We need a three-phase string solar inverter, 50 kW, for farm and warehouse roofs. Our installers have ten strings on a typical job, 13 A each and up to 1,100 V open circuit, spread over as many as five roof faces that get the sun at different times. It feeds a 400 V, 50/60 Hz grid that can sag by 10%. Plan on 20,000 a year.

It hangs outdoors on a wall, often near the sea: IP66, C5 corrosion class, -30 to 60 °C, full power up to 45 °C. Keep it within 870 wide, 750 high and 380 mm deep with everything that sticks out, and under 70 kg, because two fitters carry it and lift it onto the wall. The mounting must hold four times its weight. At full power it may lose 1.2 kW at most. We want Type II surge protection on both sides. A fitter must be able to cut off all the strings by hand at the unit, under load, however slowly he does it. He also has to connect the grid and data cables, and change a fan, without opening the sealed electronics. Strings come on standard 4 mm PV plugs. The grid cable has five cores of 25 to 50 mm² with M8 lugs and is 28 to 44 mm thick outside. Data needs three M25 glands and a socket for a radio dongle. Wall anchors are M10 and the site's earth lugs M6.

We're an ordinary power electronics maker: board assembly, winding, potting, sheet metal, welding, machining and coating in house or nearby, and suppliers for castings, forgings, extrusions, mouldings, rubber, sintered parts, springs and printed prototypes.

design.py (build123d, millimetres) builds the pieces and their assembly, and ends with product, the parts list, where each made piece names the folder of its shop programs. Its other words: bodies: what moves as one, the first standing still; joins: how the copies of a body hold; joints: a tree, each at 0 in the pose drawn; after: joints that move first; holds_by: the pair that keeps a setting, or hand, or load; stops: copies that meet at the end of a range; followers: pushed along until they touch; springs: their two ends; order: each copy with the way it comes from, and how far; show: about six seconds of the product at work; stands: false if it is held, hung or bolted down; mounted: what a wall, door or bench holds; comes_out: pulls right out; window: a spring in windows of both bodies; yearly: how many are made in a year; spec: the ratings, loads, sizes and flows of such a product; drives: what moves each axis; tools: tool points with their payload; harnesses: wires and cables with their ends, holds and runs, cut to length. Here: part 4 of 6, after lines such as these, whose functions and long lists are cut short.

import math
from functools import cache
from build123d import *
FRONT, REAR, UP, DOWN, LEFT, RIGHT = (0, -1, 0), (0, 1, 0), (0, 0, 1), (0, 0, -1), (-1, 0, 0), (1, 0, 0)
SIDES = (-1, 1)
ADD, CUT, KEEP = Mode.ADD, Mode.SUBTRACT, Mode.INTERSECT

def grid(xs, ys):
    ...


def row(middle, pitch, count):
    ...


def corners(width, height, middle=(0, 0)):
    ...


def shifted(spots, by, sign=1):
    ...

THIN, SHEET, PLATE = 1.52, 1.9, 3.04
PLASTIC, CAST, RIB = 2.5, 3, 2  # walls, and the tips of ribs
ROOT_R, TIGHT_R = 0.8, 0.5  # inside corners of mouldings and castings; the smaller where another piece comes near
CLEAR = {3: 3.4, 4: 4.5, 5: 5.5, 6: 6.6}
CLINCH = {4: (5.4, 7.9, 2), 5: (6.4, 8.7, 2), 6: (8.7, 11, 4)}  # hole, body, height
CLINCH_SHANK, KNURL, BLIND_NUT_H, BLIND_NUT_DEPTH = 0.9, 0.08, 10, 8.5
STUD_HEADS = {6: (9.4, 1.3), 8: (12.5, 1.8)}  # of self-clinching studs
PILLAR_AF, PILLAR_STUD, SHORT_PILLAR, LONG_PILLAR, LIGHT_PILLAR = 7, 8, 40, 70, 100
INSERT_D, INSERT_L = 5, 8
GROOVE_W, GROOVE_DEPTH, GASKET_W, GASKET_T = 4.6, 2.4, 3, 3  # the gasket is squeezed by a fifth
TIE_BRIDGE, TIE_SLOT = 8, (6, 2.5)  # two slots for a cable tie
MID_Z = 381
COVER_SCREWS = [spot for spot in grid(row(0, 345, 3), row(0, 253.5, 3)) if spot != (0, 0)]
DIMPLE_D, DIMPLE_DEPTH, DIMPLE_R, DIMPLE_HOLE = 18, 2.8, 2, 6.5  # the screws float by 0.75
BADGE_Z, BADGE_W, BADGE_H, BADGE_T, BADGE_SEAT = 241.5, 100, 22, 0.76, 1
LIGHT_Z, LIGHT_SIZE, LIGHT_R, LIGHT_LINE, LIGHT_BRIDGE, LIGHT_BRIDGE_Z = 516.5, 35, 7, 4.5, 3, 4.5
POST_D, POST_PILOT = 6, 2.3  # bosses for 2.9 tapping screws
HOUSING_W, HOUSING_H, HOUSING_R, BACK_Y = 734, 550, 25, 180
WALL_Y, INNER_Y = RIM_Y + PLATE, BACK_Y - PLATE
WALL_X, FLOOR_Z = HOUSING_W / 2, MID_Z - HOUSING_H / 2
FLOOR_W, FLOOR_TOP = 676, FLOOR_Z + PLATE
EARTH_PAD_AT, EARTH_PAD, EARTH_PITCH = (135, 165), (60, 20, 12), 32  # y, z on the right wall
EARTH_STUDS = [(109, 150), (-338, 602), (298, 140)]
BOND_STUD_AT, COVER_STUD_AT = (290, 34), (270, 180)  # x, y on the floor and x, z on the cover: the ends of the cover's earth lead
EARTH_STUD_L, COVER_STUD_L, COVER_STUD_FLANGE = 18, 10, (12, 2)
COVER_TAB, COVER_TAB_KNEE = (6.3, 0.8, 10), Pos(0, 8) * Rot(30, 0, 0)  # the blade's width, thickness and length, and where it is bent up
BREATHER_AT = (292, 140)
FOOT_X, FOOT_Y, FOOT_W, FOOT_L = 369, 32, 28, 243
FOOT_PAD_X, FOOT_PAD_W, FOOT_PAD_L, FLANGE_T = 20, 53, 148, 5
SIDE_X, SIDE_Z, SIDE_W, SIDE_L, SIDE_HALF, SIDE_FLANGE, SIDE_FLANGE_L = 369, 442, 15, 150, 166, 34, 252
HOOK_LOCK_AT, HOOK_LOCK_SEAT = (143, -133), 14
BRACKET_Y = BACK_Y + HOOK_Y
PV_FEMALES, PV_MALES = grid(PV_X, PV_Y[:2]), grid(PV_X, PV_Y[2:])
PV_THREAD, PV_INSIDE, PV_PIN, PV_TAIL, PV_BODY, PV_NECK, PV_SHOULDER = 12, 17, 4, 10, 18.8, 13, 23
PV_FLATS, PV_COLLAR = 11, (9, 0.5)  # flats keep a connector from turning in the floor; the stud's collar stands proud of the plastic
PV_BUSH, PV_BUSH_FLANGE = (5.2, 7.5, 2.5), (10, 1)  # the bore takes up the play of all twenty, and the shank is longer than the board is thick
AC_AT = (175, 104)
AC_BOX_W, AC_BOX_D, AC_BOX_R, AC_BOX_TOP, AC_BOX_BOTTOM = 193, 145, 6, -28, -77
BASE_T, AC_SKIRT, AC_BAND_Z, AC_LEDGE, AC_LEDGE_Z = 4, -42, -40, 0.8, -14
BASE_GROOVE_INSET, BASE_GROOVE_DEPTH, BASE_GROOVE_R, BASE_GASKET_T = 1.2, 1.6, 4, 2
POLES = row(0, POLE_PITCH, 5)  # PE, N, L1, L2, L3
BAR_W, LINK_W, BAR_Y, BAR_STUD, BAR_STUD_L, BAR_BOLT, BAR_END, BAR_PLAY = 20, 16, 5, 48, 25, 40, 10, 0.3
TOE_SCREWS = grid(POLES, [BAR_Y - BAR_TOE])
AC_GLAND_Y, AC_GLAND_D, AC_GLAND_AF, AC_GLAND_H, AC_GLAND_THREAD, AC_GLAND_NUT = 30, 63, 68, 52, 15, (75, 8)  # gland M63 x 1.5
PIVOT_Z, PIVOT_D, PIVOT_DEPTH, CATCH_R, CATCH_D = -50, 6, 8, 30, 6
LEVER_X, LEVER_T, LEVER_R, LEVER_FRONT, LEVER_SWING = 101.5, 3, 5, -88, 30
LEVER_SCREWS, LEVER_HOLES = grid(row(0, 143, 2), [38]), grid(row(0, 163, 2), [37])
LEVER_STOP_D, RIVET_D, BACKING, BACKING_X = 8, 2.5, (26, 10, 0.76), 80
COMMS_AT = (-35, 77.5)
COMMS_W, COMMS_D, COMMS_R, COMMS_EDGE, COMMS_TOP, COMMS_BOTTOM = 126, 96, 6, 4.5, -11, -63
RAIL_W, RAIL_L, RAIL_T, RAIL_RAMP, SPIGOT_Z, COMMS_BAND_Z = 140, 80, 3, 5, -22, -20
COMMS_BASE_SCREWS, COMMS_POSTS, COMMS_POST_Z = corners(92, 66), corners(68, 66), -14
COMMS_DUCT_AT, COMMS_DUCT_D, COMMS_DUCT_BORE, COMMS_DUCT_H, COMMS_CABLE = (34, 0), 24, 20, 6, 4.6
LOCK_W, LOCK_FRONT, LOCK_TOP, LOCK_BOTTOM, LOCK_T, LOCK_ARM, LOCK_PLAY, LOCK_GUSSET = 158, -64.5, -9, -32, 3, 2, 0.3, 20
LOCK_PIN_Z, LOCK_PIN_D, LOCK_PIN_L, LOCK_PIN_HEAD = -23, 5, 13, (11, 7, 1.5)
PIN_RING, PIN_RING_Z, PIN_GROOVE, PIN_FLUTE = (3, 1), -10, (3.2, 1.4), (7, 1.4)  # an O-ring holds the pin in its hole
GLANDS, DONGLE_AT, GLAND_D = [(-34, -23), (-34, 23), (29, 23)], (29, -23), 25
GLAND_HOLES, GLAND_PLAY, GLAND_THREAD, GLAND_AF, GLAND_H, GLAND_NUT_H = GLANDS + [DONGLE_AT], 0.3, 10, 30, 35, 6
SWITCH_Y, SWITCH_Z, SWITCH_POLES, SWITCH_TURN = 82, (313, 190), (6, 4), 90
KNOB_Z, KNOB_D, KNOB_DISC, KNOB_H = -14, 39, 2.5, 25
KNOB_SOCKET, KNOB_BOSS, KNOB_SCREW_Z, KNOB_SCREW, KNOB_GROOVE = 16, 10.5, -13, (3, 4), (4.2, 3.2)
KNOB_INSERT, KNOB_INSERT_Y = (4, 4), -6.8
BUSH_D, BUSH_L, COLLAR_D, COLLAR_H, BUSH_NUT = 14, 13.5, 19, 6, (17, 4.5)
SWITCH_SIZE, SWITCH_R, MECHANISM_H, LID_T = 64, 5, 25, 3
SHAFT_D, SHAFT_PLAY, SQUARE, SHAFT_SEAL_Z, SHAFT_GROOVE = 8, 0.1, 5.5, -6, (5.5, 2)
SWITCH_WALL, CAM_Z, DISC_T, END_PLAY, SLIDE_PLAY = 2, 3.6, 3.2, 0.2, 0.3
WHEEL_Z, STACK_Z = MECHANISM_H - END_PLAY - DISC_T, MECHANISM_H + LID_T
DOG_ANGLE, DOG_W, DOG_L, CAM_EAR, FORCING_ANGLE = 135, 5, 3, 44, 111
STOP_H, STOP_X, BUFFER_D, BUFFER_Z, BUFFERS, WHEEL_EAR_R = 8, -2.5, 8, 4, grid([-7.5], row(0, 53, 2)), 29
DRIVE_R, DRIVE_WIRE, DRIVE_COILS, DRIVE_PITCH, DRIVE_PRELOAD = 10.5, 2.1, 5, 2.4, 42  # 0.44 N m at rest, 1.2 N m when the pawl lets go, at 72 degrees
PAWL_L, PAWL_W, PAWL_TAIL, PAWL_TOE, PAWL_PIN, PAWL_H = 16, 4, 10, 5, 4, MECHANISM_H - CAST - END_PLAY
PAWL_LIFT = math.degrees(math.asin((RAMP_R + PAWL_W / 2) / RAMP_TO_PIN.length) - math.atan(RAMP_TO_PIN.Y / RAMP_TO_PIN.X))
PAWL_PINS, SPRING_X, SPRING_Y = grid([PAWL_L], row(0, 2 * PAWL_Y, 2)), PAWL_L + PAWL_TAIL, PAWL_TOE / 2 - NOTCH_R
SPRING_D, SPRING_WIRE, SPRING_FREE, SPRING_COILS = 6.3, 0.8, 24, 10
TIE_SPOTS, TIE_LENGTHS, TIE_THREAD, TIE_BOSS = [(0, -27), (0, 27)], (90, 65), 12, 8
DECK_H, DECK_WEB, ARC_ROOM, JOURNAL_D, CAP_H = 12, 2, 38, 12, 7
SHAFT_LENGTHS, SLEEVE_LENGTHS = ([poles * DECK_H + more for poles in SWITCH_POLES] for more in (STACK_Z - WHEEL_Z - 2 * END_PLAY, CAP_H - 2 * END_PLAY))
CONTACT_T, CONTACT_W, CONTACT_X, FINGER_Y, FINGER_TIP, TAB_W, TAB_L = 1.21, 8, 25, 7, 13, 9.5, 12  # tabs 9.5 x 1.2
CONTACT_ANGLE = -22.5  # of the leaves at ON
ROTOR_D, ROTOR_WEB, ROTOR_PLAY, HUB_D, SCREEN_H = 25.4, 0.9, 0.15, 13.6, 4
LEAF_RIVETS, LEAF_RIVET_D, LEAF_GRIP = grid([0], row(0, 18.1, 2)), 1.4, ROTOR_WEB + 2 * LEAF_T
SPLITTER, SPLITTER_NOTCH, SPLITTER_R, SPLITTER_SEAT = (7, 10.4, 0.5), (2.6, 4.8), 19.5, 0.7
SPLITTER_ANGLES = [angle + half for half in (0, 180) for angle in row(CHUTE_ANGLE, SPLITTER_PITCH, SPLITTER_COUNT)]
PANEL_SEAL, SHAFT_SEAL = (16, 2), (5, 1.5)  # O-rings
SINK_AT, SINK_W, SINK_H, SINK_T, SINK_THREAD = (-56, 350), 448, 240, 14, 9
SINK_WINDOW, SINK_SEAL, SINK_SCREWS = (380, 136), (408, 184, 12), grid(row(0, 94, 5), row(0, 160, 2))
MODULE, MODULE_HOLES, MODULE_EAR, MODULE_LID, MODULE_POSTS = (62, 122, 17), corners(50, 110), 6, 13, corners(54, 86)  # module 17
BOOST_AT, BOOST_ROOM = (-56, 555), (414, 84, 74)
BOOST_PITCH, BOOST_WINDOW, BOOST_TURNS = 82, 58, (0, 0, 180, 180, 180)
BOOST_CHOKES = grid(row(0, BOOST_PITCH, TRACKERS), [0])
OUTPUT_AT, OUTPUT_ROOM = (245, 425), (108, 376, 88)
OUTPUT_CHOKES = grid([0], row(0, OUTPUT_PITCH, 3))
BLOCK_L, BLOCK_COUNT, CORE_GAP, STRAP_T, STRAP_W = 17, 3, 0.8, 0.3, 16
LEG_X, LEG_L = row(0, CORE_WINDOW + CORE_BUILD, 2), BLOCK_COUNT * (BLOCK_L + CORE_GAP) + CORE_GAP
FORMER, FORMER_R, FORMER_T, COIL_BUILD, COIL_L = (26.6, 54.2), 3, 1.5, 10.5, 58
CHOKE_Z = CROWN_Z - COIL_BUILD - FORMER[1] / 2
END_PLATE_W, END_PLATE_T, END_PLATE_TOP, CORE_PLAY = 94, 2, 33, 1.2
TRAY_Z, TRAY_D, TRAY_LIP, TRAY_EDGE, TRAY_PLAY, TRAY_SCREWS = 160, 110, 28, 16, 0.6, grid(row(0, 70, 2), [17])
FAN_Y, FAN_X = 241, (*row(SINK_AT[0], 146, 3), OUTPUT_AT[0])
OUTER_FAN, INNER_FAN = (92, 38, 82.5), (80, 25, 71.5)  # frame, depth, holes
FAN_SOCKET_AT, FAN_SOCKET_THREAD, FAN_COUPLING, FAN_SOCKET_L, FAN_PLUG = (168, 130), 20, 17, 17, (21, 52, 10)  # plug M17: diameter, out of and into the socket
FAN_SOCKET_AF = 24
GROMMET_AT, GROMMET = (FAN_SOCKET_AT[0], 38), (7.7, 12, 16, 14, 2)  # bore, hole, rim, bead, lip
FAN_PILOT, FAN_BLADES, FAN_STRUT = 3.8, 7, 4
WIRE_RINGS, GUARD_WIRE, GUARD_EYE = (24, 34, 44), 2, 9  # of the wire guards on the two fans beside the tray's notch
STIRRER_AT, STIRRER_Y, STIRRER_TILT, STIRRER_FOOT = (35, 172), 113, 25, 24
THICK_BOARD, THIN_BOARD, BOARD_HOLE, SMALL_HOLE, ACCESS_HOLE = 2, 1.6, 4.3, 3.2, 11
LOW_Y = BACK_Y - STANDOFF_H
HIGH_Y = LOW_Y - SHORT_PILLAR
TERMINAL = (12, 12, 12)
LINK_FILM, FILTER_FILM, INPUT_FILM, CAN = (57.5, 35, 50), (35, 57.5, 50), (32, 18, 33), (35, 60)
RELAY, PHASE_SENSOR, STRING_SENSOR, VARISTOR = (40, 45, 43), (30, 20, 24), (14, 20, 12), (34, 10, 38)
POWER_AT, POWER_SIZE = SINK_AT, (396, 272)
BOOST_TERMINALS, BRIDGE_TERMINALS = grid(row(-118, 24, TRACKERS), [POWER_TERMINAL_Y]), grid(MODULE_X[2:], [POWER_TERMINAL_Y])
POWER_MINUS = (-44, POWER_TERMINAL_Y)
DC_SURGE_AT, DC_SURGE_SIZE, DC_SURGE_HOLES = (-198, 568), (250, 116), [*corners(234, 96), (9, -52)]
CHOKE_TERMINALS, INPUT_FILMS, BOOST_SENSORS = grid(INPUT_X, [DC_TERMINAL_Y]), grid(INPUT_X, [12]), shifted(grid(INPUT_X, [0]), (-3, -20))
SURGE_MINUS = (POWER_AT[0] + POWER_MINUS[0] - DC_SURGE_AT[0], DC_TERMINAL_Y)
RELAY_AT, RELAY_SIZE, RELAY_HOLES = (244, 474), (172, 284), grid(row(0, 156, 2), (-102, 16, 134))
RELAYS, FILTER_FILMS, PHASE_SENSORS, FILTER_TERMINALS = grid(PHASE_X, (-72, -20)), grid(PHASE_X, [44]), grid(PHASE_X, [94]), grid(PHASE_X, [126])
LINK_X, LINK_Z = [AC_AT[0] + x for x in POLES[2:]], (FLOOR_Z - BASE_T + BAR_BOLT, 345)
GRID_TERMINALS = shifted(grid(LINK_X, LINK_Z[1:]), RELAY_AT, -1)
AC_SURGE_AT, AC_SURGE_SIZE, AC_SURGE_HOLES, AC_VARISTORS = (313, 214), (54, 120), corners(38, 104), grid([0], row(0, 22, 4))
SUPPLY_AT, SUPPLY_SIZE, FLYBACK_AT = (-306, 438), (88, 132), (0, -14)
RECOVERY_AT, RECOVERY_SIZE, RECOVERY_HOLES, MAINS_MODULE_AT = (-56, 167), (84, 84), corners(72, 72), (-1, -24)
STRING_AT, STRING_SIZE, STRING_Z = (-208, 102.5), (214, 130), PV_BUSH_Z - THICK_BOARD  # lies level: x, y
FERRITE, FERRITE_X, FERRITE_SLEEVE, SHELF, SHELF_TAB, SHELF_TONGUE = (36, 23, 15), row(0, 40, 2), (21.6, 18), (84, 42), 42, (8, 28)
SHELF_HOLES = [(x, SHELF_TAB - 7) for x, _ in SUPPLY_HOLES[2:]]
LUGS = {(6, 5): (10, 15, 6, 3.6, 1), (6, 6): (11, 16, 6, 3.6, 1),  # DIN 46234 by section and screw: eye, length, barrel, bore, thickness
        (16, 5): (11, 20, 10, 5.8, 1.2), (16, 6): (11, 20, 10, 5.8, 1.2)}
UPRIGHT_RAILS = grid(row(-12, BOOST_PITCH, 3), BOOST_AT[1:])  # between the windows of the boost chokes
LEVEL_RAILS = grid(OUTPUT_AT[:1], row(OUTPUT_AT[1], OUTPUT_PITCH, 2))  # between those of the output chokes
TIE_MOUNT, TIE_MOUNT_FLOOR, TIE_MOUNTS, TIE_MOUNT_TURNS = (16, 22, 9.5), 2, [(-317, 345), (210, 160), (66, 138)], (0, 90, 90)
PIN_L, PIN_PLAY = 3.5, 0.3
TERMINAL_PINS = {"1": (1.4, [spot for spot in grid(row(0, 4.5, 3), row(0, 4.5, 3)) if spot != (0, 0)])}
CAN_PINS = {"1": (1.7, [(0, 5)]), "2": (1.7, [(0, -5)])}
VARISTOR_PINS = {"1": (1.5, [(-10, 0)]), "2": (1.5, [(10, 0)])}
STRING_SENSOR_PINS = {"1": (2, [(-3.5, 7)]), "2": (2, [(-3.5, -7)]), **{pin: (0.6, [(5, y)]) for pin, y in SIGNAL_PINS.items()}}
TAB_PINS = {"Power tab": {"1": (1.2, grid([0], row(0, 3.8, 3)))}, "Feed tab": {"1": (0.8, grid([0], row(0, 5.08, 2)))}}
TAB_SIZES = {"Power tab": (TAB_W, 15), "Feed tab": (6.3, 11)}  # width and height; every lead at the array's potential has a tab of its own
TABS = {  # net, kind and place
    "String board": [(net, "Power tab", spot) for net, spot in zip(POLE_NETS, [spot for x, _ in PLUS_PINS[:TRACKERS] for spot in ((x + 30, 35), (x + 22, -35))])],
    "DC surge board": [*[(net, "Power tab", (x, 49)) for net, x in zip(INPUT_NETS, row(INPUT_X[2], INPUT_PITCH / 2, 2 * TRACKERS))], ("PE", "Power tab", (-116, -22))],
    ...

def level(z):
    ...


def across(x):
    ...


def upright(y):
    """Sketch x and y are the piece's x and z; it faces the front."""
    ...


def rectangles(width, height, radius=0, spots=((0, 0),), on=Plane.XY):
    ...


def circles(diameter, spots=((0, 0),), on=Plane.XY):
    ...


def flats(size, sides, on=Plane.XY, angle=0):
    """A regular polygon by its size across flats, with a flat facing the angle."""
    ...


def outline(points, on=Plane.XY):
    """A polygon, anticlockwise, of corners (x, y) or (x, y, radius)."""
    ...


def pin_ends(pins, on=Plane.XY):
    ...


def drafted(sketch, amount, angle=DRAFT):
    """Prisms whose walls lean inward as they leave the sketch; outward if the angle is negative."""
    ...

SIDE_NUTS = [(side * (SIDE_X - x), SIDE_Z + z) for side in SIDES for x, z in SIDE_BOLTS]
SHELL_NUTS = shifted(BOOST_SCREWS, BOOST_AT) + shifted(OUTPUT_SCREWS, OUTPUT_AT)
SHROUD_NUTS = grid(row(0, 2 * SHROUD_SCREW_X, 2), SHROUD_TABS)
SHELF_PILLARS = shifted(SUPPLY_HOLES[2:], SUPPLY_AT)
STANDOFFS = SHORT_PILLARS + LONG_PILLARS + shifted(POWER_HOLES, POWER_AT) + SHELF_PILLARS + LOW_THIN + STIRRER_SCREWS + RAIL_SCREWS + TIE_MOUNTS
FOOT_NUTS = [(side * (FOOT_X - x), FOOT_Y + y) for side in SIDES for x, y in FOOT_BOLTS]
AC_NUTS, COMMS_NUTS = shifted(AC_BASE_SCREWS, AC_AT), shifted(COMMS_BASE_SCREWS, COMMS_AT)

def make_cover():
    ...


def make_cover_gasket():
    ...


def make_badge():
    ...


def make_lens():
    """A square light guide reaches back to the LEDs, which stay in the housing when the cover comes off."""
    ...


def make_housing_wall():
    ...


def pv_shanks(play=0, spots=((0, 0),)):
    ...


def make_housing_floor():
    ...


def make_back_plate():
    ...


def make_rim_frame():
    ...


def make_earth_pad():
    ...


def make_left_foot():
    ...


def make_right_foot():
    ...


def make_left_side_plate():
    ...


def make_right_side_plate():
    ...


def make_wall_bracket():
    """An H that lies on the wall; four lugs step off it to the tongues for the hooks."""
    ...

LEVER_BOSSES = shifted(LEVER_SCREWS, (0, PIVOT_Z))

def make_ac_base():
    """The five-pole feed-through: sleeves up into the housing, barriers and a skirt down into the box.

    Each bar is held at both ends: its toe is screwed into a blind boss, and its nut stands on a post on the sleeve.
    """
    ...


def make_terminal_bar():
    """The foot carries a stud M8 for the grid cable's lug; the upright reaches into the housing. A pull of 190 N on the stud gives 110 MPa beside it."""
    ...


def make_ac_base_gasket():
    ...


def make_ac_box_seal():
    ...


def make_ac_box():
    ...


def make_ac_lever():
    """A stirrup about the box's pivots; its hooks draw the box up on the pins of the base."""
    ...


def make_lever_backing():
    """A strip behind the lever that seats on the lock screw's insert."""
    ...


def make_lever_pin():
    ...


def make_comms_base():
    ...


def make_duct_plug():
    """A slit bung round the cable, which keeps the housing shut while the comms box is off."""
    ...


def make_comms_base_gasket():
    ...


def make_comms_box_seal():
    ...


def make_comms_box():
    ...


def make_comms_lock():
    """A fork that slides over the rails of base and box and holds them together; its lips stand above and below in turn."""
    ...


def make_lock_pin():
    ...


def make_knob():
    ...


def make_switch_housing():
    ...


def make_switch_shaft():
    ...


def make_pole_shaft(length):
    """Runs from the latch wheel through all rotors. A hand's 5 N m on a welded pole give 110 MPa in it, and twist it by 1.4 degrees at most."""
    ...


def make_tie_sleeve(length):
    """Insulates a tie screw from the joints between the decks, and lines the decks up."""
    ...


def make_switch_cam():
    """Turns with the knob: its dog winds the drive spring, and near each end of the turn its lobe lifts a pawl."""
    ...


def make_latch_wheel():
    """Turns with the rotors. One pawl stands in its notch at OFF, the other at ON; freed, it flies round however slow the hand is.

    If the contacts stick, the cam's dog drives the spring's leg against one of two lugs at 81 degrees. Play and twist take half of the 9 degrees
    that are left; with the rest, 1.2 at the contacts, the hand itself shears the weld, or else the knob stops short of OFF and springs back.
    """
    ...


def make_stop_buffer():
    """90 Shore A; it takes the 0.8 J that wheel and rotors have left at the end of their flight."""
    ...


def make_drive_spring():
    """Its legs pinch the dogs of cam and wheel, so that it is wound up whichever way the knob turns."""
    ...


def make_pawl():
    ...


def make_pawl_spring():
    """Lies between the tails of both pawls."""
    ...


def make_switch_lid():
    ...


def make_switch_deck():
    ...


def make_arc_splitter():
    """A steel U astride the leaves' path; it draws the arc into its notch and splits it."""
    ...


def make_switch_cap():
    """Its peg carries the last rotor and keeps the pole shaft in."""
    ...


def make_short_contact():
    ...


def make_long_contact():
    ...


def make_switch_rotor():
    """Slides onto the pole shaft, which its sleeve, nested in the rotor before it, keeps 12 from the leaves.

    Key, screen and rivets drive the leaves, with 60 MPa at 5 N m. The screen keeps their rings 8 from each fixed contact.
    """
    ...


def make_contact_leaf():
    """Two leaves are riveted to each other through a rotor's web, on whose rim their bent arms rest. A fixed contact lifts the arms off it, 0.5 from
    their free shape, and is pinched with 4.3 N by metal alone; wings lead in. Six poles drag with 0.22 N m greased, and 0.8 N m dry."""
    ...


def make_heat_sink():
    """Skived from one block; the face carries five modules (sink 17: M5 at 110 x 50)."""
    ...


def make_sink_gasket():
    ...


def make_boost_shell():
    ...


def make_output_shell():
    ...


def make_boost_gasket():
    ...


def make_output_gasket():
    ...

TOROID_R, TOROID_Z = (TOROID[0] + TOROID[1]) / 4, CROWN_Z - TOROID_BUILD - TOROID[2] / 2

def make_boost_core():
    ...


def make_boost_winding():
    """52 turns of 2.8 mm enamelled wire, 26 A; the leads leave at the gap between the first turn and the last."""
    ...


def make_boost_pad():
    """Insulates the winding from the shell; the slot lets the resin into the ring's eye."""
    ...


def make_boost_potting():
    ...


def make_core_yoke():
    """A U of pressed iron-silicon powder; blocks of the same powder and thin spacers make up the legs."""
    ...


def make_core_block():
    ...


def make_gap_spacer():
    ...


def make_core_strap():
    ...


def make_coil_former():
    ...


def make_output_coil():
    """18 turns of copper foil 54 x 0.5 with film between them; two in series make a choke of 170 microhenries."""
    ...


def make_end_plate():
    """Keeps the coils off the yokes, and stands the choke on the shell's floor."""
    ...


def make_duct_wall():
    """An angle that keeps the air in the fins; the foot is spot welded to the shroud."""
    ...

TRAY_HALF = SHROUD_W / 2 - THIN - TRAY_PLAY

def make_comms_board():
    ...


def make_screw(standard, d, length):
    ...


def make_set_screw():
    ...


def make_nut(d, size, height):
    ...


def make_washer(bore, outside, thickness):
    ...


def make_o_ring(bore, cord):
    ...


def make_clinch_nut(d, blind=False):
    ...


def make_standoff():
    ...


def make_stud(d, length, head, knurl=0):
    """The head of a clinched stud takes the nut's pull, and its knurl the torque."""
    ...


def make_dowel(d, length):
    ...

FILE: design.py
def make_rivet(d, grip):
    r, high = 0.875 * d, 0.6 * d
    with BuildPart() as rivet:
        with BuildSketch(Plane.XZ):
            with BuildLine():
                Polyline((r, 0), (d / 2, 0), (d / 2, -grip), (r, -grip))
                TangentArc((0, high), (r, 0), tangent=(1, 0))
                TangentArc((0, -grip - high), (r, -grip), tangent=(1, 0))
                Line((0, high), (0, -grip - high))
            make_face()
        revolve(axis=Axis.Z)
    return rivet.part


def make_insert(d, outside, length):
    with BuildPart() as insert:
        extrude(circles(outside), -length)
        Hole(d / 2)
    return insert.part


def pv_body():
    """A panel connector: z = 0 is the outside of the floor."""
    with BuildPart() as body:
        extrude(circles(PV_BODY), -12)
        extrude(circles(PV_NECK), -PV_SHOULDER)
        extrude(pv_shanks(), PV_INSIDE)
    return body.part


def make_pv_stud():
    """The inner end of a connector's contact: a collar and a stud M4."""
    with BuildPart() as stud:
        extrude(circles(PV_PIN), PV_TAIL)
        chamfer(stud.edges().sort_by(Axis.Z)[-1], TIGHT_R)
        extrude(circles(PV_COLLAR[0]), PV_COLLAR[1])
    return stud.part


def make_string_bush():
    """Soldered through the board and clamped on a stud's collar, so that neither plastic nor laminate carries the nut's force."""
    bore, shank, length = PV_BUSH
    with BuildPart() as bush:
        extrude(circles(PV_BUSH_FLANGE[0]), PV_BUSH_FLANGE[1])
        extrude(circles(shank), -length)
        Hole(bore / 2)
    return bush.part


def make_pv_female():
    """PV female: barrel 8 x 22.5 with a step of 9.2, and two latch arms."""
    shoulder = level(-PV_SHOULDER)
    with BuildPart() as plug:
        add(pv_body())
        extrude(circles(9.2, on=shoulder), -4.5)
        extrude(circles(8, on=shoulder), -22.5)
        extrude(circles(PV_PIN + 0.1, on=shoulder.offset(-4.5)), -18, mode=CUT)
        with BuildSketch(Plane.XZ.shift_origin((0, 0, -PV_SHOULDER))):
            Polygon((6, 4), (6, 1), (7.2, 1), (7.2, -12), (7.8, -12), (9.2, -8), (8.4, -8), (8.4, 4), align=None)
            mirror(about=Plane.YZ)
        extrude(amount=1.5, both=True)
    return plug.part


def make_pv_male():
    """PV male: sleeve 12, mouth 9.7 x 5, bore 8.1 x 23, pin 4, and two loops for the latches."""
    mouth = level(-2 * PV_SHOULDER - 1)
    with BuildPart() as plug:
        add(pv_body())
        extrude(circles(12, on=mouth), PV_SHOULDER + 1)
        extrude(rectangles(PV_BODY, 7, 1.5, on=mouth), 7)
        extrude(rectangles(2, 4, spots=grid(row(0, 15, 2), [0]), on=mouth), 7, mode=CUT)
        extrude(circles(9.7, on=mouth), 5, mode=CUT)
        extrude(circles(8.1, on=mouth), 23, mode=CUT)
        extrude(circles(PV_PIN, on=mouth.offset(23)), -9)
    return plug.part


def make_gland(d, size, height, length=GLAND_THREAD):
    """The thread points to -z; hexagon, neck and cap nut stand on z = 0. Its seal is shut on a plug."""
    with BuildPart() as gland:
        extrude(flats(size, 6), 0.16 * height)
        extrude(flats(size, 6, level(0.42 * height)), 0.58 * height)
        revolve(outline([(0, 0), (0.56 * size, 0), (0.56 * size, height, 0.18 * size), (0, height)], Plane.XZ), Axis.Z, mode=KEEP)
        extrude(circles(d, on=level(-length)), length + height / 2)
        extrude(circles(0.7 * d, on=level(height)), -2, mode=CUT)
        extrude(circles(0.8 * d, on=level(-length)), length + height - 8, mode=CUT)
    return gland.part


def make_dongle_socket():
    with BuildPart() as socket:
        extrude(rectangles(42, 32, 6), 14)
        extrude(rectangles(42, 32, 6, on=level(14)), 4, taper=40)
        extrude(rectangles(34, 24, 3), 33)
        fillet(socket.edges().group_by(Axis.Z)[-1], 1.5)
        extrude(outline([(-16, 20), (-16, 30), (-19.5, 30, 1), (-20.5, 20, 1)], Plane.XZ), 5, both=True)  # the cap's latch
        extrude(circles(GLAND_D), -GLAND_THREAD)
    return socket.part


def make_fan_socket():
    """Panel socket M17, potted with its leads; z = 0 is the outside of the back plate."""
    with BuildPart() as socket:
        extrude(flats(FAN_SOCKET_AF, 6), 3)
        extrude(circles(FAN_COUPLING), FAN_SOCKET_L)
        extrude(circles(FAN_SOCKET_THREAD), -GLAND_THREAD)
        extrude(circles(13, on=level(FAN_SOCKET_L)), -FAN_PLUG[2], mode=CUT)
    return socket.part


def make_fan_plug():
    """Plug M17; z = 0 is the socket's mouth. Its coupling nut is drawn as part of it"""
    diameter, length, depth = FAN_PLUG
    r, neck = diameter / 2, diameter / 2 - 1.5
    with BuildPart() as plug:
        revolve(outline([(0, -depth), (6.4, -depth), (6.4, 0), (FAN_COUPLING / 2, 0), (FAN_COUPLING / 2, -depth), (r, -depth, 0.5), (r, depth, 0.5), (neck, depth),
                         (neck, length, 3), (0, length)], Plane.XZ), Axis.Z)
        extrude(flats(2 * neck + 0.2, 6, level(length - 14)), 10)
    return plug.part


def make_grommet():
    """Its tapered bead is pushed through the sheet."""
    bore, hole, rim, bead, lip = GROMMET
    with BuildPart() as grommet:
        revolve(outline([(bore / 2, -lip, 1), (hole / 2 - TIGHT_R, -lip), (bead / 2, 0), (hole / 2, 0), (hole / 2, SHEET), (rim / 2, SHEET), (rim / 2, SHEET + lip, 1.5),
                         (bore / 2, SHEET + lip, 1)], Plane.XZ), Axis.Z)
    return grommet.part


def make_tie_mount():
    width, length, height = TIE_MOUNT
    with BuildPart() as mount:
        add(drafted(rectangles(width, length, 3), height, 10))
        with Locations((0, 0, height)):
            CounterBoreHole(CLEAR[4] / 2, CLEAR[4], height - TIE_MOUNT_FLOOR)
        extrude(rectangles(*TIE_SLOT, spots=[(0, height - 3)], on=across(0)), width, both=True, mode=CUT)
    return mount.part


def make_lug(kind):
    """The eye lies on z = 0, and the wire leaves along y."""
    eye, length, barrel, bore, thickness = LUGS[kind]
    mouth = [(0, thickness + bore / 2)]
    with BuildPart() as lug:
        with BuildSketch():
            Circle(eye / 2)
            Rectangle(bore + thickness, length, align=(Align.CENTER, Align.MIN))
            Circle(CLEAR[kind[1]] / 2, mode=CUT)
        extrude(amount=thickness)
        extrude(circles(bore + 2 * thickness - 0.2, mouth, upright(length)), barrel)
        extrude(circles(bore - 0.2, mouth, upright(length)), barrel, mode=CUT)
    return lug.part


def make_cover_tab():
    """Tab 6.3 x 0.8, with an eye for the earth stud."""
    width, thickness, length = COVER_TAB
    corner = (Align.CENTER, Align.MIN, Align.MIN)
    with BuildPart() as tab:
        extrude(circles(COVER_STUD_FLANGE[0]), thickness)
        Box(width, COVER_TAB_KNEE.position.Y, thickness, align=corner)
        with Locations(COVER_TAB_KNEE):
            Box(width, length, thickness, align=corner)
        Hole(CLEAR[6] / 2)
    return tab.part


def make_breather():
    with BuildPart() as vent:
        extrude(flats(16, 6), 3)
        extrude(circles(15), 7)
        fillet(vent.edges().sort_by(Axis.Z)[-1], 2)
        extrude(circles(PV_THREAD), -GLAND_THREAD)
        extrude(circles(6, on=level(-GLAND_THREAD)), GLAND_THREAD + 3, mode=CUT)
    return vent.part


def make_fan_frame(size, depth, pitch):
    """Air enters at z = 0; struts at the outlet carry the stator."""
    with BuildPart() as frame:
        extrude(rectangles(size, size, 6), depth)
        extrude(circles(size - 3), depth, mode=CUT)
        with BuildSketch(level(depth)):
            Circle(0.22 * size)
            for angle in (45, -45):
                Rectangle(size, FAN_STRUT, rotation=angle)
        extrude(amount=-3)
        extrude(circles(0.3 * size, on=level(depth)), 6 - depth)
        extrude(circles(FAN_PILOT, corners(pitch, pitch)), depth, mode=CUT)
    return frame.part


def make_fan_rotor(size, depth, pitch):
    hub, height = 0.44 * size, depth - 6
    with BuildPart() as blade:
        with BuildSketch(across(0)):
            with Locations((0, 2 + height / 2)):
                Rectangle(1.2 * height, 1.4, rotation=-50)
        extrude(amount=size / 2)
        extrude(circles(size - 6), depth, mode=KEEP)
        extrude(circles(hub - 2), depth, mode=CUT)
    with BuildPart() as rotor:
        extrude(circles(hub, on=level(2)), height)
        with PolarLocations(0, FAN_BLADES):
            add(blade.part)
        extrude(circles(0.3 * size + 0.1, on=level(5.9)), depth, mode=CUT)
    return rotor.part


def make_fan_guard():
    """Wire rings on a cross, 8 apart; it lies on a fan's outlet."""
    pitch = OUTER_FAN[2]
    eyes = corners(pitch, pitch)
    with BuildPart() as guard:
        with BuildSketch():
            for radius in WIRE_RINGS[::-1]:
                Circle(radius + GUARD_WIRE / 2)
                Circle(radius - GUARD_WIRE / 2, mode=CUT)
            for angle in (45, -45):
                Rectangle(math.sqrt(2) * pitch, GUARD_WIRE, rotation=angle)
            add(circles(GUARD_EYE, eyes))
            add(circles(CLEAR[5], eyes), mode=CUT)
        extrude(amount=GUARD_WIRE)
    return guard.part


def make_module(pins):
    """Module 17: base 122 x 62, holes 5.5 at 110 x 50; four posts carry the board."""
    with BuildPart() as module:
        extrude(rectangles(*MODULE[:2], 3), MODULE_LID)
        extrude(circles(POST_D, MODULE_POSTS), MODULE[2])
        extrude(pin_ends(pins), MODULE[2] + PIN_L)
        extrude(rectangles(14, 14, 1, MODULE_HOLES, level(MODULE_EAR)), MODULE[2], mode=CUT)
        extrude(circles(CLEAR[5], MODULE_HOLES), MODULE_EAR, mode=CUT)
    return module.part


def make_case(size, pins, radius=1.5):
    """A boxed part on a board: capacitor, relay, sensor, varistor or transformer."""
    with BuildPart() as case:
        extrude(rectangles(*size[:2]), size[2])
        fillet(case.edges().group_by(Axis.Z)[-1].filter_by(Axis.X if size[0] > size[1] else Axis.Y), radius)
        extrude(pin_ends(pins), -PIN_L)
    return case.part


def make_can():
    with BuildPart() as can:
        extrude(circles(CAN[0]), CAN[1])
        fillet(can.edges().sort_by(Axis.Z)[-1], 1.5)
        extrude(pin_ends(CAN_PINS), -PIN_L)
    return can.part


def make_board_terminal():
    with BuildPart() as terminal:
        extrude(rectangles(*TERMINAL[:2], 1), TERMINAL[2])
        Hole(5 / 2)
        extrude(pin_ends(TERMINAL_PINS), -PIN_L)
    return terminal.part


def make_tab(kind):
    (width, height), (thickness, _) = TAB_SIZES[kind], TAB_PINS[kind]["1"]
    with BuildPart() as tab:
        extrude(rectangles(thickness, width), height)
        chamfer(tab.edges().filter_by(Axis.X).group_by(Axis.Z)[-1], 1)
        extrude(offset(pin_ends(TAB_PINS[kind]), -0.05, mode=Mode.PRIVATE), -PIN_L)
    return tab.part


# ---- Places
def at(x, y, z, way=UP, turn=0):
    """The place of a piece whose own z points that way."""
    return Plane((x, y, z), x_dir=REAR if way[0] else RIGHT, z_dir=way).location * Rot(0, 0, turn)


def on_wall(piece, spots, y, way=FRONT, middle=(0, 0)):
    return [at(x, y, z, way) * piece for x, z in shifted(spots, middle)]

def on_floor(piece, spots, z, way=UP, middle=(0, 0)):
    return [at(x, y, z, way) * piece for x, y in shifted(spots, middle)]


def within(piece, frames, *places):
    return [frame * place * piece for frame in frames for place in places or [Pos()]]


FLIP = Rot(0, 180, 0)
AC, COMMS = Pos(*AC_AT, FLOOR_Z), Pos(*COMMS_AT, FLOOR_Z)
SWITCHES = [at(SHEET - WALL_X, SWITCH_Y, z, RIGHT) for z in SWITCH_Z]
DECKS = [switch * Pos(0, 0, STACK_Z + k * DECK_H) for switch, poles in zip(SWITCHES, SWITCH_POLES) for k in range(poles)]
CONTACTS, OFF = [deck * Pos(0, 0, DECK_H - CONTACT_T / 2) for deck in DECKS], Rot(0, 0, CONTACT_ANGLE - SWITCH_TURN)
ROTORS = [place * OFF for place in CONTACTS]
CAPS = [switch * Pos(0, 0, STACK_Z + poles * DECK_H) for switch, poles in zip(SWITCHES, SWITCH_POLES)]
SPLITTERS = [place * Rot(0, 0, angle) * at(SPLITTER_R, 0, 0, FRONT) for place in CONTACTS for angle in SPLITTER_ANGLES]
DOGS = [switch * Rot(0, 0, DOG_ANGLE) for switch in SWITCHES]
DRIVE_SPRINGS = [place * Pos(0, 0, CAM_Z + DISC_T + END_PLAY + DRIVE_WIRE / 2) for place in DOGS]
PAWLS = [switch * Pos(*spot, CAST + PAWL_H / 2) * lie for switch in SWITCHES for spot, lie in zip(PAWL_PINS, (Rot(180, 0, 0), Rot(0, 0, -PAWL_LIFT)))]
PAWL_SPRINGS = [switch * at(SPRING_X, SPRING_Y, CAST + SPRING_D / 2, REAR) for switch in SWITCHES]
TOROIDS = [at(x, BACK_Y - TOROID_Z, z, FRONT, turn) for (x, z), turn in zip(shifted(BOOST_CHOKES, BOOST_AT), BOOST_TURNS)]
CHOKES = [at(x, BACK_Y - CHOKE_Z, z, FRONT) for x, z in shifted(OUTPUT_CHOKES, OUTPUT_AT)]
LEGS = [at(x, 0, 0, FRONT) for x in LEG_X]
OUTER_FANS = [Pos(x, FAN_Y, TRAY_Z + SHEET) for x in FAN_X]
STIRRER = Pos(STIRRER_AT[0], STIRRER_Y, STIRRER_AT[1]) * Rot(0, -STIRRER_TILT, 0)
LOW_TOP, HIGH_TOP = LOW_Y - THICK_BOARD, HIGH_Y - THICK_BOARD
BAR_FACE, LUG_Y, PAD_X = AC_AT[1] + BAR_Y, LOW_TOP - TERMINAL[2], WALL_X + EARTH_PAD[2]
BAR_BOLTS = grid([AC_AT[0] + x for x in POLES], LINK_Z[:1])
EARTH_SCREWS = [at(PAD_X, y, EARTH_PAD_AT[1], RIGHT) for y in row(EARTH_PAD_AT[0], EARTH_PITCH, 2)]
TRAY_ENDS = [at(side * TRAY_HALF, FAN_Y + y, TRAY_Z + z, (side, 0, 0)) for side in SIDES for y, z in TRAY_SCREWS]
LIGHT_BOARD_Y = HIGH_Y - THIN_BOARD - LIGHT_PILLAR
WASHER_M4, WASHER_M5, SEAL_WASHER = (4.3, 9, 0.8), (5.3, 10, 1), (5.1, 11, 1)
CONE_M4, CONE_M5, CONE_M6, CONE_M8 = (4.3, 9, 1), (5.3, 11, 1.2), (6.4, 14, 1.5), (8.4, 18, 2)  # conical washers, drawn pressed flat
SHELF_Y = LOW_Y - THIN_BOARD - LONG_PILLAR
SHELF_AT = Pos(SUPPLY_AT[0], SHELF_Y - SHELF[1] / 2, SHELF_PILLARS[0][1] - SHELF_HOLES[0][1])
TIE_RAILS = [at(x, LOW_Y, z, FRONT, turn) for rails, turn in ((UPRIGHT_RAILS, 90), (LEVEL_RAILS, 0)) for x, z in rails]
SADDLES = [at(x, LOW_Y, z, FRONT, turn) for (x, z), turn in zip(TIE_MOUNTS, TIE_MOUNT_TURNS)]
FAN_SOCKET = at(FAN_SOCKET_AT[0], BACK_Y, FAN_SOCKET_AT[1], REAR)
STUD_SEATS = [at(x, INNER_Y, z, FRONT, turn) for (x, z), turn in zip(EARTH_STUDS, (0, 180, -90))]
BOND_SEAT, COVER_SEAT = at(*BOND_STUD_AT, FLOOR_TOP, UP, 90), at(COVER_STUD_AT[0], SHEET + COVER_STUD_FLANGE[1], COVER_STUD_AT[1], REAR, 90)
BAR_SEATS = [at(x, BAR_FACE - PLATE * (x in LINK_X), z, FRONT) for x, z in BAR_BOLTS]
LUG_SEATS = {  # piece: its size, and the faces that its copies lie on
    "Tracker lug": ((6, 5), on_wall(Rot(0, 0, 180), CHOKE_TERMINALS, BAR_FACE, FRONT, DC_SURGE_AT) + on_wall(Pos(), BOOST_TERMINALS, LUG_Y, FRONT, POWER_AT)),
    "Phase lug": ((16, 5), on_wall(Pos(), BRIDGE_TERMINALS, LUG_Y, FRONT, POWER_AT) + on_wall(Pos(), FILTER_TERMINALS, BAR_FACE, FRONT, RELAY_AT)),
    "Earth lug": ((16, 6), BAR_SEATS[:1] + STUD_SEATS[:1]),
    "Surge lug": ((6, 6), BAR_SEATS[1:] + STUD_SEATS[1:]),
    "Bond lug": ((6, 6), [BOND_SEAT]),
}
LUG_TOPS = {name: [seat * Pos(0, 0, LUGS[kind][-1]) for seat in seats] for name, (kind, seats) in LUG_SEATS.items()}
TERMINAL_TOPS = LUG_TOPS["Tracker lug"] + LUG_TOPS["Phase lug"]
BAR_TOPS = LUG_TOPS["Earth lug"][:1] + LUG_TOPS["Surge lug"][:-2]
STUD_TOPS = LUG_TOPS["Earth lug"][1:] + LUG_TOPS["Surge lug"][-2:] + LUG_TOPS["Bond lug"] + [COVER_SEAT * Pos(0, 0, COVER_TAB[1])]
LINK_SEATS = [at(x, y - PLATE, z, FRONT) for spots, middle, y in (([POWER_MINUS], POWER_AT, LUG_Y), ([SURGE_MINUS], DC_SURGE_AT, BAR_FACE), (GRID_TERMINALS, RELAY_AT, BAR_FACE))
              for x, z in shifted(spots, middle)]
BOARD_TOPS = {"String board": Pos(*STRING_AT, STRING_Z + THICK_BOARD),
              **{f"{name} board": at(x, y, z, FRONT) for name, (x, z), y in (
                  ("DC surge", DC_SURGE_AT, HIGH_TOP), ("AC surge", AC_SURGE_AT, HIGH_TOP), ("Output", RELAY_AT, HIGH_TOP), ("Power", POWER_AT, LOW_TOP),
                  ("Supply", SUPPLY_AT, LOW_Y - THIN_BOARD), ("Recovery", RECOVERY_AT, LOW_Y - THIN_BOARD))}}
TAB_SEATS = {kind: {(board, k): BOARD_TOPS[board] * Pos(*spot) for board, tabs in TABS.items() for k, (_, size, spot) in enumerate(tabs) if size == kind} for kind in TAB_SIZES}

if __name__ == "__main__":
    terminal, board_screw, terminal_screw = make_board_terminal(), make_screw("ISO7045", 4, 8), make_screw("ISO7045", 5, 10)
    varistor, washer = make_case(VARISTOR, VARISTOR_PINS, 4), make_washer(*CONE_M6)
    panel_nut, duct_wall, bolt = make_nut(PV_THREAD, 17, 5), make_duct_wall(), make_screw("ISO4762", 6, 16)
    small_sensor, earth_stud = make_case(STRING_SENSOR, STRING_SENSOR_PINS), make_stud(6, EARTH_STUD_L, STUD_HEADS[6], KNURL)
    blind_nut = {d: make_clinch_nut(d, blind=True) for d in CLINCH}
    lugs = {name: within(make_lug(kind), seats) for name, (kind, seats) in LUG_SEATS.items()}
    assembly = Compound(children=[
        at(0, BACK_Y, MID_Z, FRONT) * make_back_plate(),  # Back plate-1
        at(0, INNER_Y, MID_Z, FRONT) * make_housing_wall(),  # Housing wall-1
        Pos(0, 0, FLOOR_Z) * make_housing_floor(),  # Housing floor-1
        at(0, WALL_Y, MID_Z, FRONT) * make_rim_frame(),  # Rim frame-1
        at(WALL_X, *EARTH_PAD_AT, RIGHT) * make_earth_pad(),  # Earth pad-1
        *on_wall(blind_nut[5], COVER_SCREWS, WALL_Y, REAR, (0, MID_Z)),  # Rim nut
        *on_wall(blind_nut[4], SHROUD_NUTS, INNER_Y),  # Blind nut M4
        *on_floor(blind_nut[4], COMMS_NUTS, FLOOR_TOP),  # Blind nut M4
        *on_wall(blind_nut[5], SHELL_NUTS, INNER_Y),  # Blind nut M5
        *on_floor(blind_nut[5], AC_NUTS, FLOOR_TOP),  # Blind nut M5
        *on_wall(blind_nut[6], SIDE_NUTS, INNER_Y),  # Blind nut M6
        *on_floor(blind_nut[6], FOOT_NUTS, FLOOR_TOP),  # Blind nut M6
        *on_wall(make_standoff(), STANDOFFS, BACK_Y),  # Standoff
        *on_wall(earth_stud, EARTH_STUDS, BACK_Y),  # Earth stud
        *on_floor(earth_stud, [BOND_STUD_AT], FLOOR_Z),  # Earth stud
        *within(washer, STUD_TOPS),  # Earth washer
        *within(make_nut(6, 10, 5.2), STUD_TOPS, Pos(0, 0, CONE_M6[2])),  # Earth nut
        *within(washer, EARTH_SCREWS),  # Earth washer
        *within(make_screw("ISO7045", 6, 12), EARTH_SCREWS, Pos(0, 0, CONE_M6[2])),  # Earth screw

        at(0, 0, MID_Z, FRONT) * make_cover(),  # Cover-1
        at(0, SHEET, MID_Z, FRONT) * make_cover_gasket(),  # Cover gasket-1
        COVER_SEAT * make_stud(6, COVER_STUD_L, COVER_STUD_FLANGE),  # Cover stud-1
        COVER_SEAT * make_cover_tab(),  # Cover tab-1
        at(0, BADGE_SEAT, BADGE_Z, FRONT) * make_badge(),  # Badge-1
        at(0, SHEET, LIGHT_Z, FRONT) * make_lens(),  # Lens-1
        *on_wall(make_washer(*SEAL_WASHER), COVER_SCREWS, DIMPLE_DEPTH, FRONT, (0, MID_Z)),  # Sealing washer
        *on_wall(make_screw("ISO7380", 5, 12), COVER_SCREWS, DIMPLE_DEPTH - SEAL_WASHER[2], FRONT, (0, MID_Z)),  # Cover screw

        Pos(-FOOT_X, FOOT_Y, 0) * make_left_foot(),  # Left foot-1
        Pos(FOOT_X, FOOT_Y, 0) * make_right_foot(),  # Right foot-1
        *on_floor(bolt, FOOT_NUTS, FLOOR_Z - FLANGE_T, DOWN),  # Foot bolt
        Pos(-SIDE_X, BACK_Y, SIDE_Z) * make_left_side_plate(),  # Left side plate-1
        Pos(SIDE_X, BACK_Y, SIDE_Z) * make_right_side_plate(),  # Right side plate-1
        *on_wall(bolt, SIDE_NUTS, BACK_Y + FLANGE_T, REAR),  # Side bolt
        Pos(0, BRACKET_Y, SIDE_Z) * make_wall_bracket(),  # Wall bracket-1
        *within(make_screw("ISO4762", 4, 12), [at(side * (SIDE_X - HOOK_LOCK_SEAT), BACK_Y + HOOK_LOCK_AT[0], SIDE_Z + HOOK_LOCK_AT[1], (side, 0, 0)) for side in SIDES]),  # Hook screw

        *on_floor(make_pv_female(), PV_FEMALES, FLOOR_Z),  # PV female
        *on_floor(make_pv_male(), PV_MALES, FLOOR_Z),  # PV male
        *on_floor(make_pv_stud(), PV_FEMALES, FLOOR_Z + PV_INSIDE),  # PV female stud
        *on_floor(make_pv_stud(), PV_MALES, FLOOR_Z + PV_INSIDE),  # PV male stud
        at(*BREATHER_AT, FLOOR_Z, DOWN) * make_breather(),  # Breather-1
        *on_floor(panel_nut, PV_FEMALES + PV_MALES + [BREATHER_AT], FLOOR_TOP),  # Panel nut

        AC * make_ac_base(),  # AC base-1
        AC * Pos(0, 0, -BASE_GROOVE_DEPTH) * make_ac_base_gasket(),  # AC base gasket-1
        *on_floor(make_washer(*WASHER_M5), AC_NUTS, FLOOR_Z - BASE_T, DOWN),  # AC base washer
        *on_floor(make_screw("ISO4762", 5, 14), AC_NUTS, FLOOR_Z - BASE_T - WASHER_M5[2], DOWN),  # AC base screw
        *on_floor(make_terminal_bar(), grid(POLES, [BAR_Y]), FLOOR_Z - BASE_T, UP, AC_AT),  # Terminal bar
        *on_floor(make_stud(8, BAR_STUD_L, STUD_HEADS[8], KNURL), grid(POLES, [BAR_Y - BAR_STUD]), FLOOR_Z - BASE_T, DOWN, AC_AT),  # Terminal stud
        *on_floor(make_washer(*CONE_M8), grid(POLES, [BAR_Y - BAR_STUD]), FLOOR_Z - BASE_T - PLATE, DOWN, AC_AT),  # Terminal washer
        *on_floor(make_nut(8, 13, 6.8), grid(POLES, [BAR_Y - BAR_STUD]), FLOOR_Z - BASE_T - PLATE - CONE_M8[2], DOWN, AC_AT),  # Terminal nut
        *on_floor(make_screw("TAPPING", 3.5, 13), TOE_SCREWS, FLOOR_Z - BASE_T - PLATE, DOWN, AC_AT),  # Toe screw
        *on_wall(make_clinch_nut(6), BAR_BOLTS, BAR_FACE + PLATE, REAR),  # Bar nut
        AC * Pos(0, 0, AC_BAND_Z) * make_ac_box_seal(),  # AC box seal-1
        AC * make_ac_box(),  # AC box-1
        AC * at(0, AC_GLAND_Y, AC_BOX_BOTTOM + PLASTIC, UP, 30) * make_gland(AC_GLAND_D, AC_GLAND_AF, AC_GLAND_H, AC_GLAND_THREAD),  # AC gland-1
        AC * at(0, AC_GLAND_Y, AC_BOX_BOTTOM, DOWN) * make_nut(AC_GLAND_D, *AC_GLAND_NUT),  # AC gland nut-1
        AC * Pos(0, 0, PIVOT_Z) * make_ac_lever(),  # AC lever-1
        *within(make_lever_backing(), [AC * at(0, LEVER_FRONT + LEVER_T + BACKING[2] / 2, LEVER_BOSSES[1][1], FRONT)], FLIP * Pos(BACKING_X, 0), Pos(BACKING_X, 0)),  # Lever backing
        *within(make_rivet(RIVET_D, LEVER_T + BACKING[2]), [AC * at(x, LEVER_FRONT, PIVOT_Z + z, FRONT) for x, z in LEVER_HOLES]),  # Lever rivet
        *within(make_lever_pin(), [AC * at(side * (LEVER_X + SLIDE_PLAY), 0, PIVOT_Z, (side, 0, 0)) for side in SIDES]),  # Lever pin
        *within(make_insert(4, INSERT_D, INSERT_L), [AC * at(x, LEVER_FRONT + LEVER_T + BACKING[2], z, FRONT) for x, z in LEVER_BOSSES]),  # Lever insert
        *within(make_screw("ISO7045", 4, 12), [AC * at(x, LEVER_FRONT, z, FRONT) for x, z in LEVER_BOSSES]),  # Lever screw

        COMMS * make_comms_base(),  # Comms base-1
        COMMS * Pos(*COMMS_DUCT_AT, COMMS_DUCT_H) * make_duct_plug(),  # Duct plug-1
        COMMS * Pos(0, 0, -BASE_GROOVE_DEPTH) * make_comms_base_gasket(),  # Comms base gasket-1
        *on_floor(make_washer(*WASHER_M4), COMMS_NUTS, FLOOR_Z - BASE_T, DOWN),  # Comms base washer
        *on_floor(make_screw("ISO4762", 4, 12), COMMS_NUTS, FLOOR_Z - BASE_T - WASHER_M4[2], DOWN),  # Comms base screw
        COMMS * at(0, 0, COMMS_POST_Z, DOWN) * make_comms_board(),  # Comms board-1
        *on_floor(make_screw("TAPPING", 2.9, 9.5), COMMS_POSTS, FLOOR_Z + COMMS_POST_Z - THIN_BOARD, DOWN, COMMS_AT),  # Comms board screw
        COMMS * Pos(0, 0, COMMS_BAND_Z) * make_comms_box_seal(),  # Comms box seal-1
        COMMS * make_comms_box(),  # Comms box-1
        *on_floor(make_gland(GLAND_D, GLAND_AF, GLAND_H), GLANDS, FLOOR_Z + COMMS_BOTTOM, DOWN, COMMS_AT),  # Signal gland
        COMMS * at(*DONGLE_AT, COMMS_BOTTOM, DOWN) * make_dongle_socket(),  # Dongle socket-1
        *on_floor(make_nut(GLAND_D, GLAND_AF, GLAND_NUT_H), GLAND_HOLES, FLOOR_Z + COMMS_BOTTOM + PLASTIC, UP, COMMS_AT),  # Gland lock nut
        COMMS * make_comms_lock(),  # Comms lock-1
        COMMS * at(0, LOCK_FRONT, LOCK_PIN_Z, FRONT) * make_lock_pin(),  # Lock pin-1
        COMMS * at(0, LOCK_FRONT - PIN_RING_Z, LOCK_PIN_Z, FRONT) * make_o_ring(*PIN_RING),  # Pin ring-1

        *within(make_switch_housing(), SWITCHES),  # Switch housing
        *within(make_o_ring(*PANEL_SEAL), SWITCHES, Pos(0, 0, 0.4 * PANEL_SEAL[1])),  # Panel seal
        *within(make_washer(BUSH_D + 0.2, COLLAR_D, COLLAR_H), SWITCHES, Pos(0, 0, -SHEET) * FLIP),  # Switch collar
        *within(make_nut(BUSH_D, *BUSH_NUT), SWITCHES, Pos(0, 0, -SHEET - COLLAR_H) * FLIP),  # Bush nut
        *within(make_switch_shaft(), SWITCHES),  # Switch shaft
        *within(make_o_ring(*SHAFT_SEAL), SWITCHES, Pos(0, 0, SHAFT_SEAL_Z)),  # Shaft seal
        *within(make_knob(), SWITCHES, Pos(0, 0, KNOB_Z)),  # Knob
        *within(make_insert(KNOB_SCREW[0], *KNOB_INSERT), SWITCHES, at(0, KNOB_INSERT_Y, KNOB_Z + KNOB_SCREW_Z, FRONT)),  # Knob insert
        *within(make_set_screw(), SWITCHES, at(0, -KNOB_GROOVE[0] / 2 - KNOB_SCREW[1], KNOB_Z + KNOB_SCREW_Z, FRONT)),  # Knob screw
        *within(make_switch_cam(), DOGS, Pos(0, 0, CAM_Z)),  # Switch cam
        *within(make_drive_spring(), DRIVE_SPRINGS),  # Drive spring
        *within(make_latch_wheel(), DOGS, Pos(0, 0, WHEEL_Z)),  # Latch wheel
        *within(make_dowel(PAWL_PIN, STACK_Z), SWITCHES, *[Pos(*spot) for spot in PAWL_PINS]),  # Pawl pin
        *within(make_stop_buffer(), SWITCHES, *[Pos(*spot, BUFFER_Z) for spot in BUFFERS]),  # Stop buffer
        *within(make_pawl(), PAWLS),  # Pawl
        *within(make_pawl_spring(), PAWL_SPRINGS),  # Pawl spring
        *within(make_switch_lid(), SWITCHES, Pos(0, 0, MECHANISM_H)),  # Switch lid
        SWITCHES[0] * Pos(0, 0, WHEEL_Z) * OFF * make_pole_shaft(SHAFT_LENGTHS[0]),  # Long pole shaft-1
        SWITCHES[1] * Pos(0, 0, WHEEL_Z) * OFF * make_pole_shaft(SHAFT_LENGTHS[1]),  # Short pole shaft-1
        *within(make_tie_sleeve(SLEEVE_LENGTHS[0]), SWITCHES[:1], *[Pos(*spot, STACK_Z) for spot in TIE_SPOTS]),  # Long tie sleeve
        *within(make_tie_sleeve(SLEEVE_LENGTHS[1]), SWITCHES[1:], *[Pos(*spot, STACK_Z) for spot in TIE_SPOTS]),  # Short tie sleeve
        *within(make_switch_deck(), DECKS),  # Switch deck
        *within(make_short_contact(), CONTACTS, FLIP),  # Short contact
        *within(make_long_contact(), CONTACTS),  # Long contact
        *within(make_switch_rotor(), ROTORS),  # Switch rotor
        *within(make_contact_leaf(), ROTORS, *[lie * Pos(0, 0, ROTOR_WEB / 2) for lie in (FLIP, Pos())]),  # Contact leaf
        *within(make_rivet(LEAF_RIVET_D, LEAF_GRIP), ROTORS, *[Pos(*spot, LEAF_GRIP / 2) for spot in LEAF_RIVETS]),  # Leaf rivet
        *within(make_arc_splitter(), SPLITTERS),  # Arc splitter
        *within(make_switch_cap(), CAPS),  # Switch cap
        *within(make_screw("ISO4762", 4, TIE_LENGTHS[0]), CAPS[:1], *[Pos(*spot, CAP_H) for spot in TIE_SPOTS]),  # Long tie screw
        *within(make_screw("ISO4762", 4, TIE_LENGTHS[1]), CAPS[1:], *[Pos(*spot, CAP_H) for spot in TIE_SPOTS]),  # Short tie screw

        *on_wall(make_heat_sink(), [SINK_AT], BACK_Y),  # Heat sink
        *on_wall(make_sink_gasket(), [SINK_AT], BACK_Y + GROOVE_DEPTH),  # Sink gasket
        *on_wall(terminal_screw, SINK_SCREWS, INNER_Y, FRONT, SINK_AT),  # Sink screw
        *on_wall(make_boost_shell(), [BOOST_AT], BACK_Y),  # Boost shell
        *on_wall(make_boost_gasket(), [BOOST_AT], BACK_Y + GROOVE_DEPTH),  # Boost gasket
        *on_wall(make_boost_pad(), BOOST_CHOKES, BACK_Y + BOOST_ROOM[2], FRONT, BOOST_AT),  # Boost pad
        *within(make_boost_core(), TOROIDS),  # Boost core
        *within(make_boost_winding(), TOROIDS),  # Boost winding
        *on_wall(make_boost_potting(), [BOOST_AT], BACK_Y),  # Boost potting
        *on_wall(make_output_shell(), [OUTPUT_AT], BACK_Y),  # Output shell
        *on_wall(make_output_gasket(), [OUTPUT_AT], BACK_Y + GROOVE_DEPTH),  # Output gasket
        *within(make_core_yoke(), CHOKES, *[Rot(0, 0, turn) * Pos(0, -LEG_L / 2, 0) for turn in (0, 180)]),  # Core yoke
        *within(make_core_block(), CHOKES, *[Pos(*spot) for spot in grid(LEG_X, row(0, BLOCK_L + CORE_GAP, BLOCK_COUNT))]),  # Core block
        *within(make_gap_spacer(), CHOKES, *[at(*spot, 0, FRONT) for spot in grid(LEG_X, row(0, BLOCK_L + CORE_GAP, BLOCK_COUNT + 1))]),  # Gap spacer
        *within(make_core_strap(), CHOKES),  # Core strap
        *within(make_coil_former(), CHOKES, *LEGS),  # Coil former
        *within(make_output_coil(), CHOKES, *LEGS),  # Output coil
        *within(make_end_plate(), CHOKES, *[at(0, y, 0, FRONT) for y in row(0, COIL_L + END_PLATE_T, 2)]),  # End plate
